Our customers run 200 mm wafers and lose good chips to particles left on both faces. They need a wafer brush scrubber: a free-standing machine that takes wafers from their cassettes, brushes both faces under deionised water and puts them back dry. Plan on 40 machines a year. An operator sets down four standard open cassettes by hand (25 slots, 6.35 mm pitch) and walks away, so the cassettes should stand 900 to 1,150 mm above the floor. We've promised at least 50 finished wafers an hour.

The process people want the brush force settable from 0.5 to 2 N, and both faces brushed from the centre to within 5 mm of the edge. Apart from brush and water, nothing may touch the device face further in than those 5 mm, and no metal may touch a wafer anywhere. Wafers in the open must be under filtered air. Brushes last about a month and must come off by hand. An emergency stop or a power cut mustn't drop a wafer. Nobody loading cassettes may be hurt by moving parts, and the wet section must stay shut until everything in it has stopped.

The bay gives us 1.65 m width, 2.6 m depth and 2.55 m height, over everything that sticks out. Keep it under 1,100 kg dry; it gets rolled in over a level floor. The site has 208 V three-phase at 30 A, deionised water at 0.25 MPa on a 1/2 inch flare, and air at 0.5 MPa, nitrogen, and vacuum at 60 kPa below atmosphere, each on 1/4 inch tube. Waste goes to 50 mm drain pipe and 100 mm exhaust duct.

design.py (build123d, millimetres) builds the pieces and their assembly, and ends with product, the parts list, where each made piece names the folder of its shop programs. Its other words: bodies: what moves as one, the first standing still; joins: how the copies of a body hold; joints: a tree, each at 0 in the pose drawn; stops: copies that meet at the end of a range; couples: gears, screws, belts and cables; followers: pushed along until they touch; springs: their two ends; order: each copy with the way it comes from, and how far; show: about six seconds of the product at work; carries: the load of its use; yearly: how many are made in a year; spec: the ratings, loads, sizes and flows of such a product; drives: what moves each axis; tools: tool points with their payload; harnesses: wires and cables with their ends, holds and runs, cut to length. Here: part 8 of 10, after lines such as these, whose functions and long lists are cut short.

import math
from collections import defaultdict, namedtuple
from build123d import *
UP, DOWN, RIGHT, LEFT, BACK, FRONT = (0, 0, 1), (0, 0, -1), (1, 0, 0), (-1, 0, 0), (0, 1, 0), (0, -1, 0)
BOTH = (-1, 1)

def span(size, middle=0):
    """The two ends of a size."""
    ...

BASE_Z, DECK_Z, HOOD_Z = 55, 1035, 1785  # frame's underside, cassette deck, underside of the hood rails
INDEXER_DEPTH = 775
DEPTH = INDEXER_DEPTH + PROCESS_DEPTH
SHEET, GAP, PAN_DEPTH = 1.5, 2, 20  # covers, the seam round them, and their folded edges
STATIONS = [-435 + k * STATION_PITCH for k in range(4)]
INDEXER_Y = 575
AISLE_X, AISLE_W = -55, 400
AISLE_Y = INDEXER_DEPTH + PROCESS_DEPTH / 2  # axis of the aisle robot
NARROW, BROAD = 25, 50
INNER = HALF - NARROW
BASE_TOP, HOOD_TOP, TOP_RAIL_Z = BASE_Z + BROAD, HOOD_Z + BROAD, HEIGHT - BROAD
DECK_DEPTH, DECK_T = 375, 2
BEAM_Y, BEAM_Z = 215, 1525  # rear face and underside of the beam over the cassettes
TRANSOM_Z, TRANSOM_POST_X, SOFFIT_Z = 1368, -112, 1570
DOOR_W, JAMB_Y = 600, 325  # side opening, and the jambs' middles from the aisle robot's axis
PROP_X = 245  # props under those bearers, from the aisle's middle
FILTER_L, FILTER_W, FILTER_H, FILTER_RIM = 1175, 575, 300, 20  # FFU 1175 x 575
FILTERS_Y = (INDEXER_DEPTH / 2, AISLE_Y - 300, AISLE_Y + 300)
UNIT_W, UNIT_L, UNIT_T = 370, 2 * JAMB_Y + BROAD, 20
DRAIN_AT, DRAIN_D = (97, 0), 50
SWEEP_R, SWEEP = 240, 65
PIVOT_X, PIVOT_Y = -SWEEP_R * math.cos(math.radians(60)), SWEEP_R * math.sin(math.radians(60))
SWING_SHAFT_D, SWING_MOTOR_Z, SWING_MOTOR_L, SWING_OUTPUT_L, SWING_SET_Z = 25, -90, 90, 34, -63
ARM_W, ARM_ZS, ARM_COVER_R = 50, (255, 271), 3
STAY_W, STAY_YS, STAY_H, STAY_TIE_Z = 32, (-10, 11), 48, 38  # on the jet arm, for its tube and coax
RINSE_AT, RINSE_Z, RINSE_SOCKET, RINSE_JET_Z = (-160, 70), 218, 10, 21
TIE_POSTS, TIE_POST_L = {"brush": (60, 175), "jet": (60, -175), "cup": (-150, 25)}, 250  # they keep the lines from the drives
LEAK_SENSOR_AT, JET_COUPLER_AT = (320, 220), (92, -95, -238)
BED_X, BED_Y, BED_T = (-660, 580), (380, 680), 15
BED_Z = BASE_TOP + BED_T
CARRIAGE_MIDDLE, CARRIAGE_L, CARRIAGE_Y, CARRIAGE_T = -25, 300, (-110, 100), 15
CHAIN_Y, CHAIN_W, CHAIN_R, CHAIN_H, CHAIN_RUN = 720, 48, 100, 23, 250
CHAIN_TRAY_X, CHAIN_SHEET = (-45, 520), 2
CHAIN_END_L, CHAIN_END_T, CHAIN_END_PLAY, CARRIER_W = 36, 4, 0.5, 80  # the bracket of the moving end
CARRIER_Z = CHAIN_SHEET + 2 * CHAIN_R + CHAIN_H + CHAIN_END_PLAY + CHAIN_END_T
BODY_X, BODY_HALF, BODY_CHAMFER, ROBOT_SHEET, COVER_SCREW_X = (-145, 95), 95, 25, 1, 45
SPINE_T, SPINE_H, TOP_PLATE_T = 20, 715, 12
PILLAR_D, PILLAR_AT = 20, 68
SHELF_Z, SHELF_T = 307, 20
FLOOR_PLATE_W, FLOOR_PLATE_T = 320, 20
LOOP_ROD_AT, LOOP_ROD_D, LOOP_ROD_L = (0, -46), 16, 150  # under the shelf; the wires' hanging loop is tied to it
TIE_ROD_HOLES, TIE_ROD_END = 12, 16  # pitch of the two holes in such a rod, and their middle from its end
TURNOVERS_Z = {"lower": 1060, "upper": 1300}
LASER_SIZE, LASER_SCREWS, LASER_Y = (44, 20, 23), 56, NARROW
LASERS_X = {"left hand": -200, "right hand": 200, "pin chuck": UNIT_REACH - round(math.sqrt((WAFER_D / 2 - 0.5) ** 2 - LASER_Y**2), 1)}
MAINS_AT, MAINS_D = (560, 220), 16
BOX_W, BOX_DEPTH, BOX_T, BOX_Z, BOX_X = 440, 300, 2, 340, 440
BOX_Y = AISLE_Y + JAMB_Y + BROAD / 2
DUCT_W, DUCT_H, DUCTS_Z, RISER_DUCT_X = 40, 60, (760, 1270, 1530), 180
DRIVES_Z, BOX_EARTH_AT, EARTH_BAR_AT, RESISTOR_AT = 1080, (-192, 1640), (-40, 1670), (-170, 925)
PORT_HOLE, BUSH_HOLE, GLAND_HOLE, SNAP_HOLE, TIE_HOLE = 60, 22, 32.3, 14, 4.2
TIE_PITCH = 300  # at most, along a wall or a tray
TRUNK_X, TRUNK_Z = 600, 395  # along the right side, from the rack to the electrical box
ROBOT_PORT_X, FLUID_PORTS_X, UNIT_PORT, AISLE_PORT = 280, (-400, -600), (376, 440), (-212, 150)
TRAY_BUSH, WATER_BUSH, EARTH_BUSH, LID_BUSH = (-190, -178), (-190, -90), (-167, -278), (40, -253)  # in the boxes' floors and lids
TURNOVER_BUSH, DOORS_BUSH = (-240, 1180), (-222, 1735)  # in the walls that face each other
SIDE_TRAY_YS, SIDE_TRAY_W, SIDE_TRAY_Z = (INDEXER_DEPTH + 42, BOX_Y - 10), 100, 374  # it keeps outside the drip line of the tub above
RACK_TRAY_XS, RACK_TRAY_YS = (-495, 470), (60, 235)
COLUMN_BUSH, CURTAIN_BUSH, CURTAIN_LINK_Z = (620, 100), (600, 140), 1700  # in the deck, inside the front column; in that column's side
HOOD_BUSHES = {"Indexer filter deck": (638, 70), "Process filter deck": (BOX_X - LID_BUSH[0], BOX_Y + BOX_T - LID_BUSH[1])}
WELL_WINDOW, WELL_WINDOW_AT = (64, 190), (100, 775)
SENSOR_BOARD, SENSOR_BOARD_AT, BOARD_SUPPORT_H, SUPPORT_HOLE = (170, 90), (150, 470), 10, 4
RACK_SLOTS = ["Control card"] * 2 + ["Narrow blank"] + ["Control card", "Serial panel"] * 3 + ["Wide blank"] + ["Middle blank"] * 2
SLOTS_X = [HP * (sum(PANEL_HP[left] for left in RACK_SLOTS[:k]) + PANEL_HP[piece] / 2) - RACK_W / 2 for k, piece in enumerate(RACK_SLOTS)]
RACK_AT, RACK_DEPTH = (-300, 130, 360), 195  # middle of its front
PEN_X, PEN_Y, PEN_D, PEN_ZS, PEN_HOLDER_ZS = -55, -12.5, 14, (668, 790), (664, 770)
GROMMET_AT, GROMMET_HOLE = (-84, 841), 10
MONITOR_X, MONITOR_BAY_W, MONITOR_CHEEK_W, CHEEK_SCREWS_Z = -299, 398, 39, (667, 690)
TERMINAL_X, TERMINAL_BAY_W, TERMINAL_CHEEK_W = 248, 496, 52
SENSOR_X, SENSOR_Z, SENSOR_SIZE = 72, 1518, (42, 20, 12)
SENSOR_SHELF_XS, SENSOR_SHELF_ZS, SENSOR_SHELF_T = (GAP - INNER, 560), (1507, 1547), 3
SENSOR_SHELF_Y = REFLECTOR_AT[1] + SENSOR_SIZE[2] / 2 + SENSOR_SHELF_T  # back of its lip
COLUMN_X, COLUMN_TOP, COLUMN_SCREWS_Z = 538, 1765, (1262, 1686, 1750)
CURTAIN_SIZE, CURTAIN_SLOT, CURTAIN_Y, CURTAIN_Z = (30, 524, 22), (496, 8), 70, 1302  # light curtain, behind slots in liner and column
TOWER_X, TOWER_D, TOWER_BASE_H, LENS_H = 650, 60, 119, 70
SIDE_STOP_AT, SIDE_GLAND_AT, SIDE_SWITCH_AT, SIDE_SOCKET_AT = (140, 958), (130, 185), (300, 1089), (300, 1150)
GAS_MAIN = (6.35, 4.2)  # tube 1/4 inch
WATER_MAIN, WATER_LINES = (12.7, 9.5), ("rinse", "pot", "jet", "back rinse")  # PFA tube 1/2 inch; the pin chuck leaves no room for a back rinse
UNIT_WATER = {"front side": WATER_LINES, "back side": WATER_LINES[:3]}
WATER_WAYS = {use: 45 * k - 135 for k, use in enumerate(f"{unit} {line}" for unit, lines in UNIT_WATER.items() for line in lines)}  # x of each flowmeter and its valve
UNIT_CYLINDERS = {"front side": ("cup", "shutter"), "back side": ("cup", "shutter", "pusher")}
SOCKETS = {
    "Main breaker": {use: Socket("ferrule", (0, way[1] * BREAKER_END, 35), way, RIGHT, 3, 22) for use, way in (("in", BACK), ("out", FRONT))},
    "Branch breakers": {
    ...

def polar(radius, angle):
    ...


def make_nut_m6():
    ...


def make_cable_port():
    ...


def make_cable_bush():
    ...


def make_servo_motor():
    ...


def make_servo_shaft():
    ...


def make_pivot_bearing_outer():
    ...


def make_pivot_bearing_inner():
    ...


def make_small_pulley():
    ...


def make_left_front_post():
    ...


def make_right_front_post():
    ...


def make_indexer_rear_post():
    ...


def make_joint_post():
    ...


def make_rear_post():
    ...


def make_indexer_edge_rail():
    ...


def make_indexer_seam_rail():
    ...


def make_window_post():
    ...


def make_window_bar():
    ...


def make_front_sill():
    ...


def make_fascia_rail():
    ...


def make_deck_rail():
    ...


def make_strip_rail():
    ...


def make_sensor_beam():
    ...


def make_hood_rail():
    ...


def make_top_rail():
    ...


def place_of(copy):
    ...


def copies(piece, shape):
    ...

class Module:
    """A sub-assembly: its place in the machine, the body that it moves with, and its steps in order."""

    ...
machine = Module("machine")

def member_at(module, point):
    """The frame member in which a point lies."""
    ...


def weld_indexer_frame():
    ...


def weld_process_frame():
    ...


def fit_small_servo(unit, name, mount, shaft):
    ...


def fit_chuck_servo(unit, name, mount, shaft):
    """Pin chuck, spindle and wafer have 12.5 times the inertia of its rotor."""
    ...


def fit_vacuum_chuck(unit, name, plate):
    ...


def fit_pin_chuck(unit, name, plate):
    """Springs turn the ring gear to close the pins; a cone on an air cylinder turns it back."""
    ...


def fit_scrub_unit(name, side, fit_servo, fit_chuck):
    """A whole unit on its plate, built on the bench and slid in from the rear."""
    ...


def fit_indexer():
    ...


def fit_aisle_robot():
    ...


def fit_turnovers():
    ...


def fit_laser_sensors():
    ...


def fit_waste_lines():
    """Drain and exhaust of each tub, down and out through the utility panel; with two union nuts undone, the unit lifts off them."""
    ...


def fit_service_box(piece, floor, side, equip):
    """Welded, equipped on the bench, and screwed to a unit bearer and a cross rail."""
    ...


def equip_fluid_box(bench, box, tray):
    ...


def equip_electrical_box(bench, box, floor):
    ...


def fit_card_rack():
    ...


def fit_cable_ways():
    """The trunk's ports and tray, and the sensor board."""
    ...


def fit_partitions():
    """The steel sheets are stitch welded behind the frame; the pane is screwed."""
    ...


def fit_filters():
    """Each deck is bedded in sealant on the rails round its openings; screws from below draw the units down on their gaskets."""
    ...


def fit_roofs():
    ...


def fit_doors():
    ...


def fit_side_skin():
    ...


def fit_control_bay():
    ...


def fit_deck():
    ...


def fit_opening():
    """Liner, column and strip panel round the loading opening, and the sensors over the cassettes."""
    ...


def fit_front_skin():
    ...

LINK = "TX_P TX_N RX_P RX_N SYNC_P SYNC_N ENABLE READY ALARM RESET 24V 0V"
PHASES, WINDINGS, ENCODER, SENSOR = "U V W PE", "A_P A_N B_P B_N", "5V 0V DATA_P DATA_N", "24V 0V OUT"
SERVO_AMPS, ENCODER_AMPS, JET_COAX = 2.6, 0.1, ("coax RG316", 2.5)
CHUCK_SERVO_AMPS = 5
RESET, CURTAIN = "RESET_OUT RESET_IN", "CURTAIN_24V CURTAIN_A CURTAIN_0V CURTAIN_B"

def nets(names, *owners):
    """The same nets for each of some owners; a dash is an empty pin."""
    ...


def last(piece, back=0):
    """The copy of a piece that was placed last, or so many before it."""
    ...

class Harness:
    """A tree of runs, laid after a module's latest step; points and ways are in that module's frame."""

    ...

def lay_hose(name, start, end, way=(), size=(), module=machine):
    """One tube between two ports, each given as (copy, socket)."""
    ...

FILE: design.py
def wire_back_plate(bench):
    """Single wires in the ducts of the electrical box."""
    loom = Harness("Back plate", bench)
    plug = loom.plug
    earth, breaker = plug("Earth bar-1", "plate", "PE " * 6), plug("Main breaker-1", "out", "1L1 1L2 1L3")
    busbar, to_drives = plug("Branch breakers-1", "in", "1L1 1L2 1L3"), plug("Branch breakers-1", "drives", "2L1 2L2 2L3")
    to_others = plug("Branch breakers-1", "others", "3L1 3L2 4L2 4L3")
    line, coil, load = plug("Contactor-1", "in", "2L1 2L2 2L3"), plug("Contactor-1", "coil", "24S 0V MIRROR1 MIRROR2"), plug("Contactor-1", "out", "5L1 5L2 5L3")
    relay, safe = plug("Safety relay-1", "supply", "24K 0V MIRROR1 MIRROR2"), plug("Safety relay-1", "out", "24S 24S SAFE")
    stops = plug("Safety relay-1", "stops", "STOP_A1 STOP_A3 STOP_B1 STOP_B3")
    fans, fan_coil, box_earth = plug("Fan relay-1", "in", "3L1 3L2"), plug("Fan relay-1", "coil", "FAN 0V"), plug(last("Earth stud"), "down", "PE")
    supply, output = plug("Power supply-1", "in", "4L2 4L3 PE"), plug("Power supply-1", "out", "24V 0V DC_OK")
    returns, feeds = plug("Terminal strip-1", "returns", "PE " * 4 + "0V " * 7), plug("Terminal strip-1", "feeds", "24V 24A 24B 24C 24K" + " 24S" * 4)
    signals = plug("Terminal strip-1", "signals", "STOP_A1 STOP_A3 STOP_B1 STOP_B3 FAN SAFE DC_OK")
    steppers = [plug(f"Stepper driver-{k}", "supply", feed + " 0V 24S") for k, feed in ((1, "24B"), (2, "24C"))]
    drive_bus, drives = "5L1 5L2 5L3 PE 24A 0V 24S", ("Spindle drive-1", "Robot amplifier-1", "Robot amplifier-2")
    inlets, outlets = [plug(copy, "supply", drive_bus) for copy in drives], [plug(copy, "onward", drive_bus) for copy in drives]
    generator = plug("Jet generator-1", "supply", drive_bus)
    spinning, standstill = (plug(copy, use, "FRONT_STILL BACK_STILL STILL_0V") for copy, use in (("Spindle drive-1", "outputs"), ("Safety relay-1", "standstill")))
    cases = [plug(copy, "earth", "PE") for copy in (*drives, "Jet generator-1")]
    guards, reset, curtain = plug("Terminal strip-1", "guards", f"{RESET} {CURTAIN}"), plug("Safety relay-1", "reset", RESET), plug("Safety relay-1", "curtain", CURTAIN)
    halt, halted = (plug(copy, "halt", "HALT_A HALT_B HALT_0V") for copy in ("Safety relay-1", "Robot amplifier-1"))
    taps = (
        {-110: (returns, feeds), -20: (signals, guards), 45: steppers[:1], 120: steppers[1:]},
        {
            -140: (inlets[0], outlets[0], cases[0], to_drives, spinning),
            -65: (to_others, halted),
            -35: (inlets[1], outlets[1], cases[1], load),
            0: (halt, reset, curtain),
            35: (safe, stops, standstill),
            60: (fans, fan_coil),
            110: (supply, inlets[2], outlets[2], cases[2]),
        },
        {-125: (box_earth, breaker, busbar), EARTH_BAR_AT[0]: (line, coil, earth), 35: (relay,), 115: (output, generator, cases[3])},
    )
    middle = loom.fork((RISER_DUCT_X, -DUCT_H / 2, DUCTS_Z[1] - 40), UP)
    for number, (z, row) in enumerate(zip(DUCTS_Z, taps), 1):
        forks = [loom.fork((x, -DUCT_H / 2, z), RIGHT) for x in row]
        loom.run(*forks, **{"in": f"Wire duct-{number}"})
        for fork, ends in zip(forks, row.values()):
            for end in ends:
                loom.run(end, fork)
        turn = 40 if z < middle.at.Z else -40
        corner = [(RISER_DUCT_X - 35, -DUCT_H / 2, z), (RISER_DUCT_X, -DUCT_H / 2, z + turn), (RISER_DUCT_X, -DUCT_H / 2, z + 2 * turn)]
        loom.run(forks[-1], *corner[: 1 if number == 2 else 3], middle, cover="ties")
    for start, ends, size, amps, only in (
        (breaker, [busbar], "6 mm2", 12, ""),
        (earth, [box_earth, returns], "6 mm2", 0, "PE"),
        (earth, cases, "2.5 mm2", 0, "PE"),
        (to_drives, [line], "1.5 mm2", 7, ""),
        (load, inlets[:1], "1.5 mm2", 7, ""),
        (to_others, [fans, supply], "1.5 mm2", 2.5, ""),
        (returns, [supply, inlets[0]], "1.5 mm2", 0, "PE"),
        (output, [feeds], "4 mm2", 14, "24V"),
        (output, [returns], "4 mm2", 14, "0V"),
        (returns, [inlets[0], *steppers, relay, coil, fan_coil], "1 mm2", 4, "0V"),
        (feeds, [inlets[0], *steppers, relay], "1 mm2", 4, ""),
        (safe, [feeds, coil], "1 mm2", 2, "24S"),
        (relay, [coil], "0.75 mm2", 0.1, "MIRROR1 MIRROR2"),
        (signals, [stops, safe, fan_coil, output], "0.75 mm2", 0.1, ""),
        (outlets[0], inlets[1:2], "1.5 mm2", 5, ""),
        (outlets[1], inlets[2:], "1.5 mm2", 3, ""),
        (outlets[2], [generator], "1.5 mm2", 0.5, ""),
        (spinning, [standstill], "0.5 mm2", 0.01, ""),
        (guards, [reset, curtain], "0.5 mm2", 0.2, ""),
        (halt, [halted], "0.5 mm2", 0.01, ""),
    ):
        for end in ends:
            loom.wires(start, end, size, amps, only)


def wire_braking_resistor(bench):
    loom = Harness("Braking resistor", bench)
    ends = [loom.plug(copy, use, "BUS BRAKE PE") for copy, use in (("Spindle drive-1", "resistor"), ("Braking resistor-1", "lead"))]
    loom.run(*ends)
    loom.wires(*ends, "1.5 mm2 silicone", 1.4)


def tie_places(start, end):
    """Evenly spaced from the first tie to the last."""
    gaps = math.ceil(abs(end - start) / TIE_PITCH)
    return [start + round((end - start) * k / gaps) for k in range(gaps + 1)]


def wall_ties(loom, box, side, y, zs, bundle):
    """Along a box's wall between two heights, in the machine's frame."""
    x = (BOX_X if box == "Electrical box-1" else -BOX_X) + side * BOX_W / 2
    return [loom.tie(box, (x, y, z), (-side, 0, 0), UP, bundle) for z in tie_places(*zs)]


def prop_tie(loom, side, z, bundle):
    """Across the front of a rear prop."""
    x, y = AISLE_X + side * PROP_X, AISLE_Y + JAMB_Y - BROAD / 2
    return loom.tie(member_at(machine, (x, y + 1, z)), (x, y, z), FRONT, LEFT, bundle, 3)


def wire_mains():
    loom, (x, z), y = Harness("Mains"), MAINS_AT, BOX_Y + BOX_T - TRAY_BUSH[1]
    outside = loom.loose_end("open", (x, DEPTH + 80, z), FRONT, "L1 L2 L3 PE")
    gland = loom.fork((x, DEPTH + 20, z), FRONT, by="Mains gland-1")
    ties = wall_ties(loom, "Electrical box-1", 1, y, (520, 1590), MAINS_D)
    jacket_end = loom.loose_end("strip", ties[-1].at + (0, 0, 20), UP, "L1 L2 L3 PE")
    breaker, earth = loom.plug("Main breaker-1", "in", "L1 L2 L3"), loom.plug("Earth bar-1", "mains", "PE")
    loom.run(outside, gland, (x + 5, DEPTH - 50, z), (BOX_X - TRAY_BUSH[0], y, BOX_Z), *ties, jacket_end)
    loom.run(jacket_end, (600, y - 70, 1755), breaker)
    loom.run(jacket_end, (570, y - 20, 1735), earth, slack=20)
    loom.cable(outside, jacket_end, "6 cable", 12, d=MAINS_D)
    for end in (breaker, earth):
        loom.wires(jacket_end, end, "6 mm2", 12)

def wire_earth_bonds():
    """From the earth bar, one lead through the box's floor to the frame's stud, and one in a loop to the electrical door's."""
    loom = Harness("Earth bonds")
    bar, frame, door = loom.plug("Earth bar-1", "bonds", "PE PE"), loom.plug(last("Earth stud", 2), "down", "PE"), loom.plug(last("Earth stud"), "up", "PE")
    y = BOX_Y + 230
    ties = wall_ties(loom, "Electrical box-1", 1, y, (1480, 480), 9)
    through_bush = [(BOX_X - EARTH_BUSH[0], BOX_Y + BOX_T - EARTH_BUSH[1], BOX_Z + rise) for rise in (30, 0)]
    loom.run(bar, (495, BOX_Y + 140, 1660), (570, BOX_Y + 215, 1575), *ties, *through_bush, frame)
    loom.run(ties[-1], (625, y + 20, door.at.Z + 40), door)
    loom.wires(bar, frame, "6 mm2", 0)
    loom.wires(bar, door, "6 mm2 flex", 0)


def wire_fans():
    """From the fan relay and the earth bar through the hood's floor, then from each filter unit to the next."""
    (x, y), top = HOOD_BUSHES["Process filter deck"], HOOD_TOP + SHEET + FILTER_H - 20
    for number in (3, 2, 1):
        loom, unit = Harness(f"Fan {number}"), f"Filter unit-{number}"
        if number == 3:
            start = loom.loose_end("strip", (x, BOX_Y + 70, 1500), UP, "6L1 6L2 PE")
            relay, earth = loom.plug("Fan relay-1", "out", "6L1 6L2"), loom.plug("Earth bar-1", "fans", "PE")
            for terminal, way in ((relay, []), (earth, [start.at + step for step in ((52, 10, 130), (44, 12, 65), (38, 10, 0), (18, 6, -24))])):
                loom.run(terminal, *way, start)
                loom.wires(terminal, start, "1 mm2", 0.85 * number)
            way = [(x, BOX_Y + 70, 1560), loom.tie("Electrical box-1", (x, BOX_Y + BOX_T, 1660), BACK, UP, 7), (x, y - 80, 1725), (x, y, HOOD_Z), (x, y, HOOD_TOP), (x, y, top - 60)]
        else:
            start = loom.plug(f"Filter unit-{number + 1}", "onward", "6L1 6L2 PE")
            way = [loom.fork((x, FILTERS_Y[number] + 50 - FILTER_W / 2, top), BACK, tie=f"Filter unit-{number + 1}")]
        end = loom.plug(unit, "in", "6L1 6L2 PE")
        loom.run(start, *way, loom.fork((x, FILTERS_Y[number - 1] - 50 + FILTER_W / 2, top), BACK, tie=unit), end)
        loom.cable(start, end, "1 cable", 0.85 * number)


def wire_doors():
    """Both channels pass through the four door switches in turn. The valves' switched supply and the jets' flow switches cross between the boxes with them."""
    loom, z, rail_y = Harness("Doors"), DOORS_BUSH[1], BOX_Y + BOX_T - DOORS_BUSH[0]
    wall, rail = BOX_X - BOX_W / 2 - BOX_T, member_at(machine, (0, rail_y, HOOD_Z + 1))
    relay, locks = loom.plug("Safety relay-1", "doors", "DOOR_A0 DOOR_A4 DOOR_B0 DOOR_B4"), loom.plug("Safety relay-1", "locks", "RELEASE 0V " * 2)
    in_turn = enumerate(("Door lock-2", "Door switch-1", "Door switch-2", "Door lock-1"))
    switches = [loom.plug(copy, "contacts", f"DOOR_A{k} DOOR_A{k + 1} DOOR_B{k} DOOR_B{k + 1}" + " RELEASE 0V" * ("lock" in copy)) for k, copy in in_turn]
    switched, island = loom.plug("Safety relay-1", "valves", "24S 0V"), loom.plug("Valve island-1", "supply", "24S 0V")
    enable, flow = (loom.plug(copy, use, nets("24V FLOW", "front jet", "back jet")) for copy, use in (("Jet generator-1", "enable"), ("Flowmeter bank-1", "switches")))
    right, left = (loom.tie(rail, (x, rail_y, HOOD_Z), DOWN, RIGHT, 13) for x in (60, -60))
    sleeve_on = {"cover": "grey sleeve"}
    plate_tie = loom.tie("Electrical box-1", (BOX_X - 15, BOX_Y + BOX_T, 1660), BACK, UP, 11)
    over_duct = loom.fork((BOX_X - 15, BOX_Y + 76, 1530), UP)
    for end in (relay, locks, switched):
        loom.run(end, over_duct)
    loom.run(enable, (BOX_X - 55, BOX_Y + 22, 1580), plate_tie)
    loom.run(over_duct, plate_tie, (wall + 80, rail_y - 40, z), (wall, rail_y, z), right, left, **sleeve_on)
    inside = loom.fork((-wall - 55, rail_y - 60, z - 15), FRONT)
    loom.run(left, (-wall, rail_y, z), inside, **sleeve_on)
    loom.run(inside, island)
    loom.run(inside, *wall_ties(loom, "Fluid box-1", 1, BOX_Y + 110, (1540, 1250), 4), flow)
    loom.cable(switched, island, "0.5 cable", 0.5)
    loom.cable(enable, flow, "0.14 cable", 0.02)
    for lock in (switches[0], switches[-1]):
        loom.wires(locks, lock, "0.5 mm2", 0.2)
    box_ties = {}
    for side, tie, box, rear_switch, side_switch in ((1, right, "Electrical box-1", switches[1], switches[0]), (-1, left, "Fluid box-1", switches[2], switches[3])):
        loom.run(tie, rear_switch, **sleeve_on)
        round_box = loom.tie(box, (side * wall, BOX_Y + 70, z), (-side, 0, 0), BACK, 10), (side * (wall + 15), BOX_Y - 25, z), loom.tie(box, (side * 520, BOX_Y, z), FRONT, RIGHT, 10)
        left_rail = member_at(machine, (-INNER - 1, AISLE_Y, HOOD_Z + 1))
        along_rail = [loom.tie(left_rail, (-INNER, y, HOOD_Z + 15), RIGHT, BACK, 8) for y in (AISLE_Y + 200, AISLE_Y + 110, AISLE_Y - 110) if side < 0]
        along_rail[2:2] = [(30 - INNER, AISLE_Y, z + 25)] * (side < 0)  # under the two middle cross rails
        loom.run(tie, *round_box, *along_rail, side_switch, **sleeve_on)
        box_ties[box] = round_box[-1]
    over_units = member_at(machine, (0, AISLE_Y + LASER_Y, HOOD_Z + 1))
    across = [loom.tie(over_units, (x, AISLE_Y + LASER_Y + NARROW / 2, HOOD_Z + 12), BACK, RIGHT, 7) for x in (-160, 220, 370, 480)]
    loom.run(box_ties["Electrical box-1"], (560, AISLE_Y + 170, z + 25), *reversed(across))
    for number, (use, tie) in enumerate(zip(LASERS_X, across), 1):
        inputs, sensor = loom.plug("Valve island-1", use, nets("24V - 0V OUT", use), keyed="numbered sleeves"), loom.plug(f"Laser sensor-{number}", "lead", nets(SENSOR, use))
        loom.run(inside, inputs)
        loom.run(tie, sensor)
        loom.cable(inputs, sensor, "0.14 cable", 0.04)
    for start, end in zip([relay, *switches], [*switches, relay]):
        loom.wires(start, end, "0.5 mm2", 0.05)


def wire_rack_fuses(rack, backplane, fuses):
    loom, circuits = Harness("Rack fuses", rack), ("TERMINAL", "OUTPUTS", "LOGIC")
    plug = loom.plug(backplane, "fuses", nets("FEED FUSED", *circuits))
    for holder, circuit in zip(fuses, circuits):
        tabs = loom.plug(holder, "tabs", nets("FEED FUSED", circuit))
        loom.run(plug, tabs)
        loom.wires(plug, tabs, "0.75 mm2", 2.5)


def wire_curtain_link():
    """The receiver feeds and times the sender, by a cable behind the strip panel."""
    loom, z = Harness("Curtain link"), HOOD_Z - NARROW
    ends = [loom.plug(copy, "link", nets("24V SYNC_P 0V SYNC_N", "sender")) for copy in ("Light curtain-2", "Light curtain-1")]
    ties = [loom.tie("Strip rail-1", (x, NARROW + 5, z), DOWN, RIGHT, 5) for x in tie_places(420, -560)]
    loom.run(ends[0], *[(x, CURTAIN_Y, CURTAIN_LINK_Z) for x in (COLUMN_X + 12, COLUMN_X - 12)], *ties, ends[1])
    loom.cable(*ends, "0.14 screened cable", 0.08)


def robot_nets(name):
    """The pins of a robot's two sockets."""
    axes = [f"{name} lift", f"{name} turn", *(["indexer arm"] if name == "indexer" else ["lower arm", "upper arm"])]
    return axes, {"motors": f"{nets(PHASES, *axes)} {nets('BRAKE_24V BRAKE_0V', name)}", "signals": f"{nets(ENCODER, *axes)} {nets(SENSOR, name + ' home')}"}


def wire_robot(robot, name, raised, pillars):
    """Up one pillar, down the other, in a hanging loop to the shelf, and through the turn actuator to the arms."""
    loom, (axes, pins) = Harness(name.capitalize() + " robot", robot), robot_nets(name)
    motors, signals = (loom.plug(last("Robot socket", back), "inside", pins[use]) for back, use in ((1, "motors"), (0, "signals")))
    servo = last("Brake servo motor")
    lift, encoder = loom.plug(servo, "motor", f"{nets(PHASES, axes[0])} {nets('BRAKE_24V BRAKE_0V', name)}"), loom.plug(servo, "encoder", nets(ENCODER, axes[0]))
    home = loom.plug(last("Home sensor"), "lead", nets(SENSOR, name + " home"))
    turn = loom.plug(last("Turn actuator"), "plug", nets(f"{PHASES} {ENCODER}", axes[1]))
    on_the_bench = {"after": last("Arm gearmotor"), "keyed": "numbered sleeves"}
    arms = [loom.plug(last("Arm gearmotor", back), "plug", nets(f"{PHASES} {ENCODER}", axis), **on_the_bench) for back, axis in enumerate(reversed(axes[2:]))]
    beside, arch_z, rod_z = PILLAR_AT - PILLAR_D / 2 - 5, SHELF_Z - 42, SHELF_Z + raised - LOOP_ROD_L + 10
    floor = loom.fork((PILLAR_AT, -beside, 120), UP, tie=pillars[0])
    up, down = (loom.fork((PILLAR_AT, side * beside, arch_z), UP, tie=pillar) for side, pillar in zip(BOTH, pillars))
    rod = loom.fork((LOOP_ROD_AT[0], LOOP_ROD_AT[1] + LOOP_ROD_D / 2 + 4.5, rod_z), UP, tie=last("Loop rod"))
    lanes = [[(x, 0, SHELF_Z + raised + z) for z in (-55, 70, 170)] for x in span(6)]
    for socket in (motors, signals):
        loom.run(socket, (0, -76, 45), floor, cover="braid")
    loom.run(motors, (-30, -10, 70), lift, cover="sleeve")
    loom.run(signals, (-30, 10, 60), encoder, cover="sleeve")
    loom.run(signals, home)
    loom.run(floor, up, (PILLAR_AT, 0, arch_z + beside), down, (PILLAR_AT, beside, 90), (PILLAR_AT / 2, 10, 25 + raised / 2), (0, -34, 90), rod, cover="braid")
    loom.run(rod, turn)
    for arm, lane in zip(arms, lanes):
        loom.run(rod, *lane, arm, slack=2, cover="braid")
    loom.wires(motors, lift, "AWG22 PTFE", SERVO_AMPS)
    for end in (turn, *arms):
        loom.wires(motors, end, "AWG24 PTFE flex", 0.9)
    loom.wires(signals, home, "AWG26 PTFE flex", 0.1)
    for end in (encoder, turn, *arms):
        loom.cable(signals, end, "0.08 twisted-pair screened robot cable", ENCODER_AMPS)
    if name == "indexer":
        union, barb = loom.plug("Vacuum union-1", "inside"), loom.plug("Hose barb-1", "tip", after="Hose barb-1")
        loom.run(union, (0, -76, 60), floor)
        loom.run(rod, *lanes[1], barb, slack=2)
        loom.hose(union, barb)


def wire_robot_cables():
    """Two cables a robot from the amplifiers; the indexer's go on through its chain, with the blade's vacuum."""
    loom, plate, floor = Harness("Robot cables"), "Robot floor plate-1", BASE_TOP + FLOOR_PLATE_T
    lane, prop_y, chain_z = AISLE_X + CARRIAGE_MIDDLE - FLOOR_PLATE_W / 2 + 16, AISLE_Y + JAMB_Y - BROAD / 2, BED_Z + CHAIN_SHEET
    wall = wall_ties(loom, "Electrical box-1", -1, BOX_Y + 155, (740, 540), 24)
    rear = loom.tie(plate, (-80, prop_y - 10, floor), UP, LEFT, 24, FLOOR_PLATE_T)
    middle, front = (loom.tie(plate, (lane, y, floor), UP, FRONT, bundle, FLOOR_PLATE_T) for y, bundle in ((AISLE_Y + 200, 24), (AISLE_Y - 280, 17)))
    fixed = loom.tie("Chain tray-1", (AISLE_X - 25, CHAIN_Y, chain_z), UP, RIGHT, CHAIN_H - 1)
    moving = loom.tie("Chain end-1", (AISLE_X - 15, CHAIN_Y, BED_Z + CARRIER_Z - CHAIN_END_T), DOWN, RIGHT, CHAIN_H - 1, CHAIN_END_T)
    for y in span(CHAIN_H - 1, CHAIN_Y):
        machine.hole("Chain carrier-1", (moving.at.X, y, BED_Z + CARRIER_Z), DOWN, TIE_HOLE, 0, CHAIN_SHEET)
    through_wall = (AISLE_PORT[0], INDEXER_DEPTH + NARROW, AISLE_PORT[1])
    loom.run(*wall, (ROBOT_PORT_X, BOX_Y, TRUNK_Z), prop_tie(loom, 1, TRUNK_Z - 15, 24), rear, (lane + 26, prop_y - 36, floor + 13), middle, (lane - 18, AISLE_Y, floor + 12), front, through_wall, fixed, cover="ties")
    loom.runs.append({"via": [fixed.name, round(2 * CHAIN_RUN + 40 + math.pi * CHAIN_R), moving.name], "chain": True})
    on_spine = loom.tie("Spine-1", (AISLE_X + BODY_X[0], INDEXER_Y + 30, moving.at.Z + 130), LEFT, FRONT, 22, SPINE_T)
    loom.run(moving, moving.at + (-65, 0, 35), moving.at + (-145, -30, 110), on_spine, cover="ties")
    for number, (name, tie, way_out) in enumerate((("indexer", on_spine, UP), ("aisle", middle, BACK))):
        for k, (use, kind, amps) in enumerate((("motors", "0.5 screened robot cable", 0.9), ("signals", "0.25 twisted-pair screened robot cable", 0.1)), 1):
            pins = robot_nets(name)[1][use]
            start = loom.plug(f"Robot amplifier-{number + 1}", use, pins)
            end = loom.plug(f"Robot socket-{2 * number + k}", "plug", pins, exit=way_out, keyed="the motors' plug has sockets, the signals' has pins")
            loom.run(start, wall[0], slack=8)
            loom.run(tie, end)
            loom.cable(start, end, kind, amps, dict.fromkeys(nets(PHASES, name + " lift").split(), SERVO_AMPS))
    valve, union = loom.plug("Valve island-1", "blade"), loom.plug("Vacuum union-1", "plug")
    loom.run(valve, *wall_ties(loom, "Fluid box-1", 1, BOX_Y + 213, (1480, 520), 4), (FLUID_PORTS_X[0], BOX_Y, TRUNK_Z - 18), (-360, prop_y - 20, 300), (-260, prop_y - 25, floor + 25), middle)
    loom.run(on_spine, union.at + (-40, 10, 60), union)
    loom.hose(valve, union)


def lay_air_lines():
    """House air, nitrogen and vacuum into the fluid box, and from the valve island to the turnovers."""
    loom, y = Harness("Gas supply"), BOX_Y + BOX_T - TRAY_BUSH[1]
    ties = wall_ties(loom, "Fluid box-1", 1, y, (480, 1220), 14)
    loom.run(*ties)
    for number, (unit, use) in enumerate((("Air service unit-1", "air"), ("Air service unit-1", "nitrogen"), ("Valve island-1", "vacuum")), 1):
        union, inlet = loom.plug(f"Gas union-{number}", "inside"), loom.plug(unit, use)
        loom.run(union, (-BOX_X - TRAY_BUSH[0], y, BOX_Z), ties[0])
        loom.run(ties[-1], *[(-560, BOX_Y + 110, 1500)] * (use == "vacuum"), inlet)
        loom.hose(union, inlet, *GAS_MAIN)
    for gas in ("air", "nitrogen"):
        lay_hose("Regulated " + gas, ("Air service unit-1", gas + " out"), ("Valve island-1", gas), size=GAS_MAIN)
    lay_hose("Dry vacuum", ("Water separator-1", "out"), ("Valve island-1", "front side chuck"), size=(6, 4))
    loom = Harness("Dump valve")
    ends = [loom.plug(copy, "dump", "24S 0V") for copy in ("Valve island-1", "Air service unit-1")]
    loom.run(*ends)
    loom.cable(*ends, "0.25 cable", 0.1)
    loom, (y, z) = Harness("Air lines"), (BOX_Y + BOX_T - TURNOVER_BUSH[0], TURNOVER_BUSH[1])
    gathered, outside = loom.tie("Fluid box-1", (30 - BOX_X, BOX_Y + BOX_T, 1490), BACK, UP, 14), loom.fork((BOX_W / 2 - BOX_X + 20, y, z), RIGHT)
    loom.run(gathered, (-300, y - 30, z + 30), (BOX_W / 2 - BOX_X, y, z), outside, cover="spiral")
    for number, name in enumerate(TURNOVERS_Z, 1):
        for use in ("over", "back", "release"):
            valve, port = loom.plug("Valve island-1", f"{name} {use}"), loom.plug(f"Rotary actuator-{number}", use)
            loom.run(valve, gathered)
            loom.run(outside, port)
            loom.hose(valve, port)
        pins = nets("24V OVER 0V BACK JAWS", name)
        inputs, switches = loom.plug("Valve island-1", name, pins, keyed="numbered sleeves"), loom.plug(f"Rotary actuator-{number}", "switches", pins)
        loom.run(inputs, gathered)
        loom.run(outside, switches)
        loom.cable(inputs, switches, "0.14 cable", 0.02)
    loom = Harness("Leak guard")
    inputs, sensor = loom.plug("Valve island-1", "leak", "LEAK_24V - LEAK_0V LEAK_OUT", keyed="numbered sleeves"), loom.plug(last("Leak sensor"), "lead", nets(SENSOR, "leak"))
    solenoid, pilot = loom.plug("Valve island-1", "water inlet"), loom.plug("Water inlet valve-1", "pilot")
    ties = wall_ties(loom, "Fluid box-1", 1, BOX_Y + 235, (1500, 420), 7)
    loom.run(inputs, *ties, ties[-1].at + (-50, -15, -42), sensor)
    loom.run(solenoid, ties[0])
    loom.run(ties[-2], pilot)
    loom.cable(inputs, sensor, "0.14 cable", 0.02)
    loom.hose(solenoid, pilot)


def lay_water_supply():
    """Pure water through inlet valve, regulator and filter to the flowmeters, and from each of those to its valve."""
    main, (x, y) = (*WATER_MAIN, "PFA"), (-BOX_X - WATER_BUSH[0], BOX_Y + BOX_T - WATER_BUSH[1])
    lay_hose("Water inlet", ("Water union-1", "inside"), ("Water inlet valve-1", "in"), [(x - 20, y + 80, 235), (x, y, BOX_Z - 10), (x, y, BOX_Z + 15)], main)
    lay_hose("Admitted water", ("Water inlet valve-1", "out"), ("Water regulator-1", "in"), size=main)
    lay_hose("Regulated water", ("Water regulator-1", "out"), ("Water filter-1", "in"), [(-420, BOX_Y + 43, 850)], main)
    lay_hose("Filtered water", ("Water filter-1", "out"), ("Flowmeter bank-1", "in"), size=main)
    for line in WATER_WAYS:
        lay_hose(f"{line} feed".capitalize(), ("Flowmeter bank-1", line), ("Water valve bank-1", line + " in"), size=(6, 4, "PFA"))


def unit_frame(number):
    return Module("unit", place_of(f"Unit plate-{number}"))


def up_swing_shaft(unit, side):
    """From a tie post in a loop under the brush's gearmotor (side 1) or the jet's, and up through its shaft."""
    shaft = [(PIVOT_X, side * PIVOT_Y, z) for z in (SWING_MOTOR_Z - SWING_MOTOR_L - 15, SWING_MOTOR_Z, 0, ARM_ZS[0] - 50, ARM_ZS[1])]
    return [unit.point(point) for point in ((PIVOT_X + 70, side * (PIVOT_Y + 5), -275), *shaft)]


def post_tie(loom, number, post, way, beside, bundle, above_end=TIE_ROD_END):
    """A tie round one of a unit's posts, for a bundle that passes on one side of it."""
    unit = unit_frame(number)
    at = Vector(*TIE_POSTS[post], above_end - UNIT_T - TIE_POST_L) + Vector(beside).normalized() * (LOOP_ROD_D + bundle + 1) / 2
    copy = f"Tie post-{len(TIE_POSTS) * (number - 1) + list(TIE_POSTS).index(post) + 1}"
    return loom.fork(unit.point(at), unit.way(Vector(way).normalized()), tie=copy)


def jet_coupler(loom, number, way, other):
    """Each jet's coax parts under its unit; from there it runs with the jet's tube."""
    unit = unit_frame(number)
    return loom.inline(f"jet_{number}", "SMA", unit.point(JET_COUPLER_AT), unit.way(way), other)


def beside_drain(loom, number, angle, bundle, z=-330):
    """A tie round a unit's drain stub, from which the lines spread under its plate, and a point on the way up to it."""
    unit, (x, y) = unit_frame(number), polar((DRAIN_D + bundle + 1) / 2, angle)
    at = Vector(unit.point((DRAIN_AT[0] + x, DRAIN_AT[1] + y, z)))
    return at + (0, 90, -100), loom.fork(at, UP, tie=f"Drain stub-{number}")


def wire_units():
    """Spindle and stepper cables; each brush motor's goes up its swing shaft, and each jet's coax to a coupler under its unit."""
    loom, with_encoder = Harness("Unit cables"), f"{WINDINGS} {ENCODER}"
    wall = [tie for zs, bundle in (((1480, 1180), 4.5), ((840, 640), 15)) for tie in wall_ties(loom, "Electrical box-1", 1, BOX_Y + 145, zs, bundle)]
    inside, outside = (loom.fork((UNIT_PORT[0], y, UNIT_PORT[1]), FRONT) for y in (BOX_Y + 10, BOX_Y - 15))
    loom.run(*wall, inside, outside, cover="ties")
    for number, name in enumerate(UNIT_CYLINDERS, 1):
        below, hub = beside_drain(loom, number, 180, 18)
        loom.run(outside, *[prop_tie(loom, side, 490, 18) for side in (1, -1) if number == 1], below, hub, cover="ties")
        unit, driver = unit_frame(number), f"Stepper driver-{number}"
        servo, servo_amps, round_servo = (("Servo motor-2", SERVO_AMPS, ([(35, -90, -220)], [])), ("Chuck servo motor-1", CHUCK_SERVO_AMPS, ([(66, -55, -287), (48, -122, -260)], [(62, -45, -312), (35, -90, -326)])))[number - 1]
        to_brush, threaded_first = up_swing_shaft(unit, 1), {"fitted_in_place": True, "after": f"@{name} brush arm"}
        brush_post, jet_post = post_tie(loom, number, "brush", (-1, 1, 0), (1, 1, 0), 12), post_tie(loom, number, "jet", (-1, -1, 0), (-1, 1, 0), 7)
        loom.run(hub, unit.point((72, 70, -255)), brush_post, cover="ties")
        loom.run(hub, unit.point((70, -65, -248)), jet_post)
        for source, use, motor, socket, pins, kind, amps, way, more in (
            ("Spindle drive-1", name + " motor", servo, "motor", PHASES, "0.75 screened cable", servo_amps, [hub, *map(unit.point, round_servo[0])], {}),
            ("Spindle drive-1", name + " encoder", servo, "encoder", ENCODER, "0.25 screened cable", 0.1, [hub, *map(unit.point, round_servo[1])], {}),
            (driver, "brush lift", f"Lead motor-{number}", "lead", with_encoder, "0.25 screened cable", 1.2, [brush_post], {}),
            (driver, "brush swing", f"Swing gearmotor-{2 * number - 1}", "lead", with_encoder, "0.25 screened robot cable", 1.2, [brush_post, unit.point((-35, 230, -265))], {}),
            (driver, "brush spin", f"Brush motor-{number}", "plug", WINDINGS, "0.14 robot cable", 0.67, [brush_post, *to_brush], threaded_first),
            (driver, "jet swing", f"Swing gearmotor-{2 * number}", "lead", with_encoder, "0.25 screened cable", 1.2, [jet_post], {}),
        ):
            pins = nets(pins, use if source.startswith("Spindle") else f"{name} {use}")
            start, end = loom.plug(source, use, pins, keyed="numbered sleeves"), loom.plug(motor, socket, pins, **more)
            loom.run(start, inside if source == driver else wall[2])
            loom.run(*way, end, slack=20)
            loom.cable(start, end, kind, amps)
        output, coupler = loom.plug("Jet generator-1", name, keyed="numbered sleeves"), jet_coupler(loom, number, BACK, "Unit hoses")
        loom.run(output, wall[0])
        loom.run(hub, coupler)
        loom.line(output, coupler, *JET_COAX)


def lay_cylinder_lines(loom, number, name, gathered, hub, cup_post):
    """Two tubes and a switch cable to each cylinder, and nitrogen to the chuck, or vacuum through the water separator."""
    unit = unit_frame(number)
    holds = {"chuck": hub, "shutter": beside_drain(loom, number, -20, 9, -223)[1], "cup": cup_post}
    loom.run(hub, holds["shutter"])
    if "pusher" in UNIT_CYLINDERS[name]:
        holds["pusher"] = post_tie(loom, number, "jet", UP, BACK, 9, 110)
        loom.run(hub, unit.point((108, -80, -235)), holds["pusher"], cover="ties")
    bodies = f"Long cylinder-{2 * number - 1}", f"Long cylinder-{2 * number}", "Short cylinder-1"
    lines = [(f"{use} {socket}".removesuffix(" switches"), body, socket) for use, body in zip(UNIT_CYLINDERS[name], bodies) for socket in ("in", "out", "switches")]
    for use, body, socket in [("chuck", f"Water fitting-{4 * number - 3}", "tube"), *lines]:
        pins = nets("24V IN 0V OUT", f"{name} {use}")
        trapped = f"{name} {use}" == "front side chuck"
        source = ("Water separator-1", "in") if trapped else ("Valve island-1", f"{name} {use}")
        valve, port = loom.plug(*source, pins, keyed="numbered sleeves"), loom.plug(body, socket, pins)
        loom.run(valve, *[valve.at + (-54, -10, 60)] * trapped, gathered)
        loom.run(holds[use.split()[0]], port.at + port.way * 40 - (0, 0, 40), port, slack=-2)
        if socket == "switches":
            loom.cable(valve, port, "0.14 cable", 0.02)
        else:
            loom.hose(valve, port, *(6, 4) * (use == "chuck"))


def lay_water_lines(loom, number, name, gathered, wall, hub, cup_post):
    """From each water valve to its nozzle, and pilot air to the valve."""
    unit, bank = unit_frame(number), "Water valve bank-1"
    jet_post = post_tie(loom, number, "jet", (-1, -1, 0), (1, -1, 0), 8)
    tie_z = ARM_ZS[1] + STAY_TIE_Z
    stay = loom.tie(f"Tube stay-{number}", unit.point((PIVOT_X, STAY_YS[1] - PIVOT_Y, tie_z)), unit.way(FRONT), UP, 12)
    coupler, transducer = jet_coupler(loom, number, FRONT, "Unit cables"), loom.plug(f"Jet nozzle-{number}", "plug", fitted_in_place=True)
    loom.run(hub, unit.point((122, -70, -262)), jet_post)
    loom.run(coupler, jet_post)
    loom.run(jet_post, *up_swing_shaft(unit, -1), stay)
    loom.run(stay, unit.point((PIVOT_X + 45, -PIVOT_Y, tie_z + 35)), transducer)
    loom.line(coupler, transducer, *JET_COAX)
    outlets = {
        "rinse": (f"Water fitting-{4 * number - 2}", cup_post, [(*RINSE_AT, -90), (*RINSE_AT, 0)]),
        "pot": (f"Water fitting-{4 * number - 1}", hub, [(135, 120, -200)]),
        "jet": (f"Jet nozzle-{number}", stay, [(PIVOT_X + x, -PIVOT_Y, tie_z + 65) for x in span(SWEEP_R / 2, SWEEP_R / 2)]),
        "back rinse": ("Water fitting-4", hub, [(110, -45, -235), (20, -85, -150)]),
    }
    for line in UNIT_WATER[name]:
        copy, hold, way = outlets[line]
        valve, nozzle = loom.plug(bank, f"{name} {line} out"), loom.plug(copy, "tube", **({"after": copy} if line == "rinse" else {}))
        solenoid, pilot = loom.plug("Valve island-1", f"{name} {line}"), loom.plug(bank, f"{name} {line} pilot")
        loom.run(valve, valve.at + (-25, 60, 70), wall)
        loom.run(hold, *map(unit.point, way), nozzle)
        loom.hose(valve, nozzle, 6, 4, "PFA")
        loom.run(solenoid, gathered, slack=-2)
        loom.run(gathered, pilot.at + (0, 45, 70), pilot)
        loom.hose(solenoid, pilot)


def wire_drip_sensor(loom, number, name, gathered, on_prop):
    """Down the side of a rear prop into the tray."""
    side, owner = BOTH[number - 1], name + " leak"
    inputs = loom.plug("Valve island-1", owner, nets("24V - 0V OUT", owner), keyed="numbered sleeves")
    sensor = loom.plug(f"Leak sensor-{number}", "lead", nets(SENSOR, owner))
    x, y = AISLE_X + side * (PROP_X + BROAD / 2), AISLE_Y + JAMB_Y
    ties = [loom.tie(member_at(machine, (x - side, y, z)), (x, y, z), (side, 0, 0), UP, 4, 3) for z in (340, 200)]
    loom.run(inputs, gathered, slack=6)
    loom.run(on_prop, (x + side * 18, y - 15, on_prop.at.Z - 35), *ties, sensor)
    loom.cable(inputs, sensor, "0.14 cable", 0.02)


def lay_unit_hoses():
    """One wrapped bundle from the fluid box, which parts for the two units."""
    loom, x = Harness("Unit hoses"), FLUID_PORTS_X[1]
    gathered, outside = loom.tie("Fluid box-1", (-BOX_X - 10, BOX_Y + BOX_T, 1470), BACK, UP, 28), loom.fork((x, BOX_Y - 15, TRUNK_Z), FRONT)
    wall = wall_ties(loom, "Fluid box-1", -1, BOX_Y + 140, (1100, 540), 30)
    loom.run(gathered, (-500, BOX_Y + 120, 1300), *wall, outside, cover="spiral")
    on_props = [prop_tie(loom, side, 540, 22) for side in BOTH]
    for number, name in enumerate(UNIT_CYLINDERS, 1):
        (below, hub), unit = beside_drain(loom, number, 0, 22), unit_frame(number)
        loom.run(outside, *on_props * (number == 2), below, hub, cover="spiral")
        cup_post = post_tie(loom, number, "cup", UP, FRONT, 12, 40)
        loom.run(hub, *map(unit.point, [(112, -48, -285), (0, -74, -300), (-105, -22, -295)]), cup_post, cover="ties")
        lay_cylinder_lines(loom, number, name, gathered, hub, cup_post)
        lay_water_lines(loom, number, name, gathered, wall[0], hub, cup_post)
        wire_drip_sensor(loom, number, name, gathered, on_props[number - 1])


# The pins of the sensor board's plugs: two cables to the rack, then the control bay, the deck, the beam and the hood
STATION_NUMBERS = range(1, len(STATIONS) + 1)
SENSOR_PLUGS = {
    "J1": "CASSETTE1 CASSETTE2 CASSETTE3 CASSETTE4 WAFER1 WAFER2 WAFER3 WAFER4 PAUSE FAN_SWITCH +24V GND",
    "J2": "RED_ON AMBER_ON GREEN_ON BUZZER_ON FILTER PEN_HIT PEN_TIP EARTH GND GND +24V GND",
    "J3": "+24VF PAUSE +5V GND PEN_HIT PEN_TIP",
    "J4": " ".join(f"+24VF GND CASSETTE{k}" for k in STATION_NUMBERS),
    "J5": " ".join(f"+24VF GND WAFER{k}" for k in STATION_NUMBERS) + " +24VF FAN_SWITCH STRAP",
    "J6": "+24VF RED AMBER GREEN BUZZER +24VF GND FILTER",
}


def wire_trunk(after):
    """The rack's cables: down to the tray, then to the control bay, or along the right side to the two boxes."""
    loom, box, tray_z, lane = Harness("Trunk", after=after), "Electrical box-1", BASE_TOP + BOX_T, RACK_TRAY_YS[1] - 30
    plug = loom.plug
    gathered = loom.tie("Rack tray-1", (-170, lane, tray_z), UP, RIGHT, 36)
    floor = [gathered, *[loom.tie("Rack tray-1", (x, lane, tray_z), UP, RIGHT, 32) for x in (-50, *tie_places(40, 430))]]
    side = [loom.tie("Side tray-1", (TRUNK_X, y, SIDE_TRAY_Z + SHEET), UP, BACK, 32) for y in tie_places(880, 1600)]
    inside, wall = loom.fork((TRUNK_X, BOX_Y + 15, TRUNK_Z), BACK), wall_ties(loom, box, 1, BOX_Y + 100, (540, 780), 21)
    loom.run(*floor, (TRUNK_X - 25, lane + 10, 250), (TRUNK_X, DECK_DEPTH - 30, TRUNK_Z - 3), (TRUNK_X, DECK_DEPTH + 30, TRUNK_Z), (TRUNK_X, INDEXER_DEPTH, TRUNK_Z), *side, inside, *wall, cover="ties")

    def on_pit_wall(x, z, bundle):
        return loom.tie("Pit wall-1", (x, DECK_DEPTH, z), FRONT, UP, bundle)

    window_x = MONITOR_X + WELL_WINDOW_AT[0]
    to_valves = [prop_tie(loom, 1, 450, 8), prop_tie(loom, -1, 420, 8), (FLUID_PORTS_X[0], BOX_Y, TRUNK_Z + 10), *wall_ties(loom, "Fluid box-1", 1, BOX_Y + 202, (560, 1440), 8)]
    far_ends = [  # in the order of the cards' sockets: the unit, its socket, its pins, and the way there
        ("Monitor case-1", "video", nets("RED GREEN BLUE 24V 0V RED_0V GREEN_0V BLUE_0V - SYNC_0V - DIM H_SYNC V_SYNC", "video"), [floor[0], (-60, 260, 150), on_pit_wall(-60, 330, 8), on_pit_wall(window_x, 640, 8), (window_x, 230, 860)]),
        ("Terminal strip-1", "status", "FAN SAFE DC_OK 0V", [inside]),
        ("Sensor board-1", "J1", SENSOR_PLUGS["J1"], [floor[1]]),
        ("Sensor board-1", "J2", SENSOR_PLUGS["J2"], [floor[1]]),
        ("Robot amplifier-1", "command", nets(LINK, "indexer"), [wall[1]]),
        ("Robot amplifier-2", "command", nets(LINK, "aisle"), [wall[1]]),
        ("Stepper driver-1", "command", nets(LINK, "front side"), [inside]),
        ("Stepper driver-2", "command", nets(LINK, "back side"), [inside]),
        ("Spindle drive-1", "command", nets(LINK, "spindles"), [wall[1]]),
        ("Valve island-1", "command", nets(LINK, "valves"), [side[-1], (500, 1710, 440), *to_valves]),
    ]
    cards_x = [RACK_AT[0] + x for piece, x in zip(RACK_SLOTS, SLOTS_X) if piece == "Control card"]
    for number, x in enumerate(cards_x):
        pair = loom.tie("Rack tray-1", (x, 125, tray_z), UP, BACK, 14)
        loom.run(pair, floor[0])
        for use, (unit, socket, pins, way) in zip(SOCKETS["Control card"], far_ends[2 * number :]):
            card, far = plug(f"Control card-{number + 1}", use, pins.replace(" -", ""), keyed="a keyway of its own"), plug(unit, socket, pins, keyed="numbered sleeves")
            loom.run(card, (card.at.X, 30, card.at.Z - 62), (card.at.X, 38, 190), pair)
            loom.run(*way, far)
            loom.cable(card, far, "0.25 grey screened cable", 0.3, d=8)
    behind = on_pit_wall(TERMINAL_X + WELL_WINDOW_AT[0], 640, 9)
    loom.run(floor[3], on_pit_wall(behind.at.X, 370, 9), behind)
    port, serial = plug("Serial board-3", "J4", "- RXD3 TXD3 - GND"), plug("Terminal case-1", "serial", "- RXD3 TXD3 - GND")
    feed, supply = plug("Backplane-1", "terminal", "TERMINAL_24V 0V"), plug("Terminal case-1", "supply", "TERMINAL_24V 0V")
    loom.run(port, (port.at.X + 30, 55, 230), pair)
    loom.run(feed, floor[2])
    for start, end, kind, amps in ((port, serial, "0.14 grey screened cable", 0.01), (feed, supply, "0.5 grey cable", 0.9)):
        loom.run(behind, (behind.at.X, 230, 860), end)
        loom.cable(start, end, kind, amps)
    stop_ties = [on_pit_wall(TRUNK_X - 90, z, 12) for z in tie_places(330, 760)]
    loom.run(floor[-1], *stop_ties)
    for use, unit, socket, pins, fork, kind, amps in (
        ("rack", "Backplane-1", "supply", "24R 24S 0V PE", floor[2], "1 cable", 5),
        ("front stop", "Stop contacts-1", "contacts", "STOP_A1 STOP_A2 STOP_B1 STOP_B2", stop_ties[-1], "0.5 cable", 0.05),
        ("side stop", "Stop contacts-2", "contacts", "STOP_A2 STOP_A3 STOP_B2 STOP_B3", stop_ties[-1], "0.5 cable", 0.05),
        ("reset", "Button contacts-2", "contacts", RESET, stop_ties[-1], "0.25 cable", 0.02),
    ):
        strip, far = plug("Terminal strip-1", use, pins), plug(unit, socket, pins)
        loom.run(inside, strip)
        loom.run(fork, far)
        loom.cable(strip, far, kind, amps)
    strip, receiver = plug("Terminal strip-1", "curtain", CURTAIN), plug("Light curtain-2", "outputs", CURTAIN, after="Strip panel-1")
    loom.run(inside, strip)
    loom.run(stop_ties[-1], *[(*CURTAIN_BUSH, z) for z in span(60, DECK_Z)], receiver)
    loom.cable(strip, receiver, "0.25 cable", 0.2)
    bed = loom.tie("Indexer bed-1", (BED_X[1] - 15, INDEXER_Y, BED_Z), UP, BACK, 12, BED_T)
    loom.run(side[0], (TRUNK_X, INDEXER_DEPTH, TRUNK_Z - 10), (TRUNK_X - 5, 690, 260), bed)
    power, feedback = plug("Robot amplifier-1", "track motor", nets(PHASES, "travel")), plug("Robot amplifier-1", "track encoder", f"{nets(ENCODER, 'travel')} {nets(SENSOR, 'travel home')}")
    for start in (power, feedback):
        loom.run(wall[1], start)
    for start, end, kind, amps in (
        (power, plug("Servo motor-1", "motor", nets(PHASES, "travel")), "0.75 screened cable", SERVO_AMPS),
        (feedback, plug("Servo motor-1", "encoder", nets(ENCODER, "travel")), "0.25 screened cable", 0.1),
        (feedback, plug("Home sensor-1", "lead", nets(SENSOR, "travel home")), "0.14 cable", 0.02),
    ):
        loom.run(bed, *[end.at + (0, 50, 55)] * (end.way.Z > 0), end, slack=20)
        loom.cable(start, end, kind, amps)

def wire_sensors(after):
    """From the sensor board along the pit wall, and up the front column to the beam and the hood."""
    loom, level_z = Harness("Sensors", after=after), DECK_Z - 85
    bay, deck, beam, hood = (loom.plug("Sensor board-1", ref, SENSOR_PLUGS[ref]) for ref in ("J3", "J4", "J5", "J6"))
    rising = [loom.tie("Pit wall-1", (SENSOR_BOARD_AT[0], DECK_DEPTH, z), FRONT, UP, 16) for z in (660, 850)]
    for end in (bay, deck, beam, hood):
        loom.run(end, (end.at.X, DECK_DEPTH - 60, 545), rising[0])
    lefts, rights = ([loom.tie("Pit wall-1", (x, DECK_DEPTH, level_z), FRONT, RIGHT, bundle) for x in xs] for xs, bundle in (((40, -120, -400), 10), ((260, 520), 12)))
    loom.run(*rising, *lefts, cover="ties")
    loom.run(rising[1], *rights, cover="ties")

    def branch(start, way, unit, socket, pins, kind="0.14 cable"):
        end = loom.plug(unit, socket, pins)
        loom.run(*way, end)
        loom.cable(start, end, kind, 0.06)

    branch(bay, [lefts[2]], "Button contacts-1", "contacts", "+24VF PAUSE", "0.25 cable")
    grommet = [(GROMMET_AT[0], y, GROMMET_AT[1]) for y in (40, 0)]
    branch(bay, [lefts[0], *grommet, (PEN_X - 14, -34, GROMMET_AT[1] - 4)], "Light pen-1", "lead", "+5V GND PEN_HIT PEN_TIP", "0.14 white cable")
    for k, fork in zip(STATION_NUMBERS, (lefts[2], lefts[1], rising[1], rights[0])):
        branch(deck, [fork], f"Cassette sensor-{k}", "plug", f"+24VF GND CASSETTE{k}")
    column = [loom.tie("Right front post-1", (INNER, NARROW, z), LEFT, UP, 12) for z in (DECK_Z + 140, BEAM_Z - 140, HOOD_Z - 140)]
    loom.run(rights[1], (*COLUMN_BUSH, DECK_Z), *column, cover="ties")
    along_shelf = [loom.tie("Sensor shelf-1", (x + SENSOR_X + 70, SENSOR_SHELF_Y, SENSOR_Z + 3), BACK, RIGHT, 9, SENSOR_SHELF_T) for x in reversed(STATIONS)]
    crossing = (COLUMN_BUSH[0], BEAM_Y, BEAM_Z - 15)
    machine.hole("Front column-1", crossing, BACK, 20, 0, NARROW + 5)
    behind_beam = loom.fork(Vector(crossing) + (0, 15, 0), BACK)
    loom.run(column[1], Vector(crossing) - (0, 45, 0), behind_beam, cover="conduit 12")
    loom.run(behind_beam, (COLUMN_BUSH[0] - 25, SENSOR_SHELF_Y - 10, SENSOR_Z), *along_shelf, cover="sleeve")
    for k, x, fork in zip(STATION_NUMBERS, STATIONS, reversed(along_shelf)):
        machine.hole("Sensor shelf-1", (x + SENSOR_X, SENSOR_SHELF_Y, SENSOR_Z), BACK, 12, 0, SENSOR_SHELF_T)
        branch(beam, [fork, (x + SENSOR_X + 20, SENSOR_SHELF_Y + 32, SENSOR_Z)], f"Wafer sensor-{k}", "plug", f"+24VF GND WAFER{k}")
    down_post = [loom.tie("Window post-2", (INNER + NARROW / 2, BEAM_Y, z), BACK, UP, 6) for z in (TRANSOM_Z, SIDE_SOCKET_AT[1] + 80)]
    loom.run(behind_beam, *down_post, cover="sleeve")
    branch(beam, [down_post[1], (INNER - 15, 270, SIDE_SWITCH_AT[1] + 30)], "Fan switch-1", "plug", "+24VF FAN_SWITCH")
    strap = loom.plug("Earth socket-1", "tab", "STRAP")
    loom.run(down_post[1], (INNER - 15, 270, SIDE_SOCKET_AT[1] + 15), strap)
    loom.wires(beam, strap, "0.5 mm2", 0)
    floor, bush = HOOD_TOP + SHEET, HOOD_BUSHES["Indexer filter deck"]
    above = loom.fork((*bush, floor + 5), UP)
    loom.run(column[2], (*bush, HOOD_Z - 30), above, cover="sleeve")
    branch(hood, [above, (TOWER_X - 12, 45, HOOD_TOP + 45), (TOWER_X - 12, 0, HOOD_TOP + 20)], "Tower base-1", "plug", "+24VF RED AMBER GREEN BUZZER")
    along_hood = [loom.tie("Indexer filter deck-1", (x, 60, floor), UP, RIGHT, 4) for x in tie_places(480, -480)]
    branch(hood, [above, (TOWER_X - 50, 65, floor + 35), *along_hood], "Filter gauge-1", "plug", "+24VF GND FILTER")


weld_indexer_frame()
fit_indexer()
weld_process_frame()
fit_partitions()
fit_cable_ways()
fit_aisle_robot()
fit_scrub_unit("front side", -1, fit_small_servo, fit_vacuum_chuck)
fit_scrub_unit("back side", 1, fit_chuck_servo, fit_pin_chuck)
fit_turnovers()
fit_laser_sensors()
fit_waste_lines()
fit_service_box("Fluid box", "Box tray", -1, equip_fluid_box)
fit_service_box("Electrical box", "Box floor", 1, equip_electrical_box)
machine.snap_in("Cable bush", (*HOOD_BUSHES["Process filter deck"], HOOD_Z - SHEET), DOWN, last("Box lid"))
wire_mains()
lay_air_lines()
lay_water_supply()
wire_robot_cables()
wire_units()
lay_unit_hoses()
fit_card_rack()
fit_control_bay()
bay_fitted = machine.latest()
fit_deck()
fit_opening()
fit_doors()
wire_doors()
wire_earth_bonds()
fit_filters()
filters_fitted = machine.latest()
fit_front_skin()
fit_roofs()
fit_side_skin()
wire_trunk(bay_fitted)
wire_sensors(filters_fitted)

if __name__ == "__main__":
    assembly = Compound(children=[
        *copies("Nut M6", make_nut_m6()),  # Nut M6
        *copies("Servo motor", make_servo_motor()),  # Servo motor
        *copies("Servo shaft", make_servo_shaft()),  # Servo shaft
        *copies("Pivot bearing outer", make_pivot_bearing_outer()),  # Pivot bearing outer
        *copies("Pivot bearing inner", make_pivot_bearing_inner()),  # Pivot bearing inner
        *copies("Small pulley", make_small_pulley()),  # Small pulley
        *copies("Cable port", make_cable_port()),  # Cable port
        *copies("Cable bush", make_cable_bush()),  # Cable bush
        *copies("Left front post", make_left_front_post()),  # Left front post
        *copies("Right front post", make_right_front_post()),  # Right front post
        *copies("Indexer rear post", make_indexer_rear_post()),  # Indexer rear post
        *copies("Joint post", make_joint_post()),  # Joint post
        *copies("Rear post", make_rear_post()),  # Rear post
        *copies("Indexer edge rail", make_indexer_edge_rail()),  # Indexer edge rail
        *copies("Indexer seam rail", make_indexer_seam_rail()),  # Indexer seam rail
        *copies("Window post", make_window_post()),  # Window post
        *copies("Window bar", make_window_bar()),  # Window bar
        *copies("Front sill", make_front_sill()),  # Front sill
        *copies("Fascia rail", make_fascia_rail()),  # Fascia rail
        *copies("Deck rail", make_deck_rail()),  # Deck rail
        *copies("Strip rail", make_strip_rail()),  # Strip rail
        *copies("Sensor beam", make_sensor_beam()),  # Sensor beam
        *copies("Hood rail", make_hood_rail()),  # Hood rail
        *copies("Top rail", make_top_rail()),  # Top rail
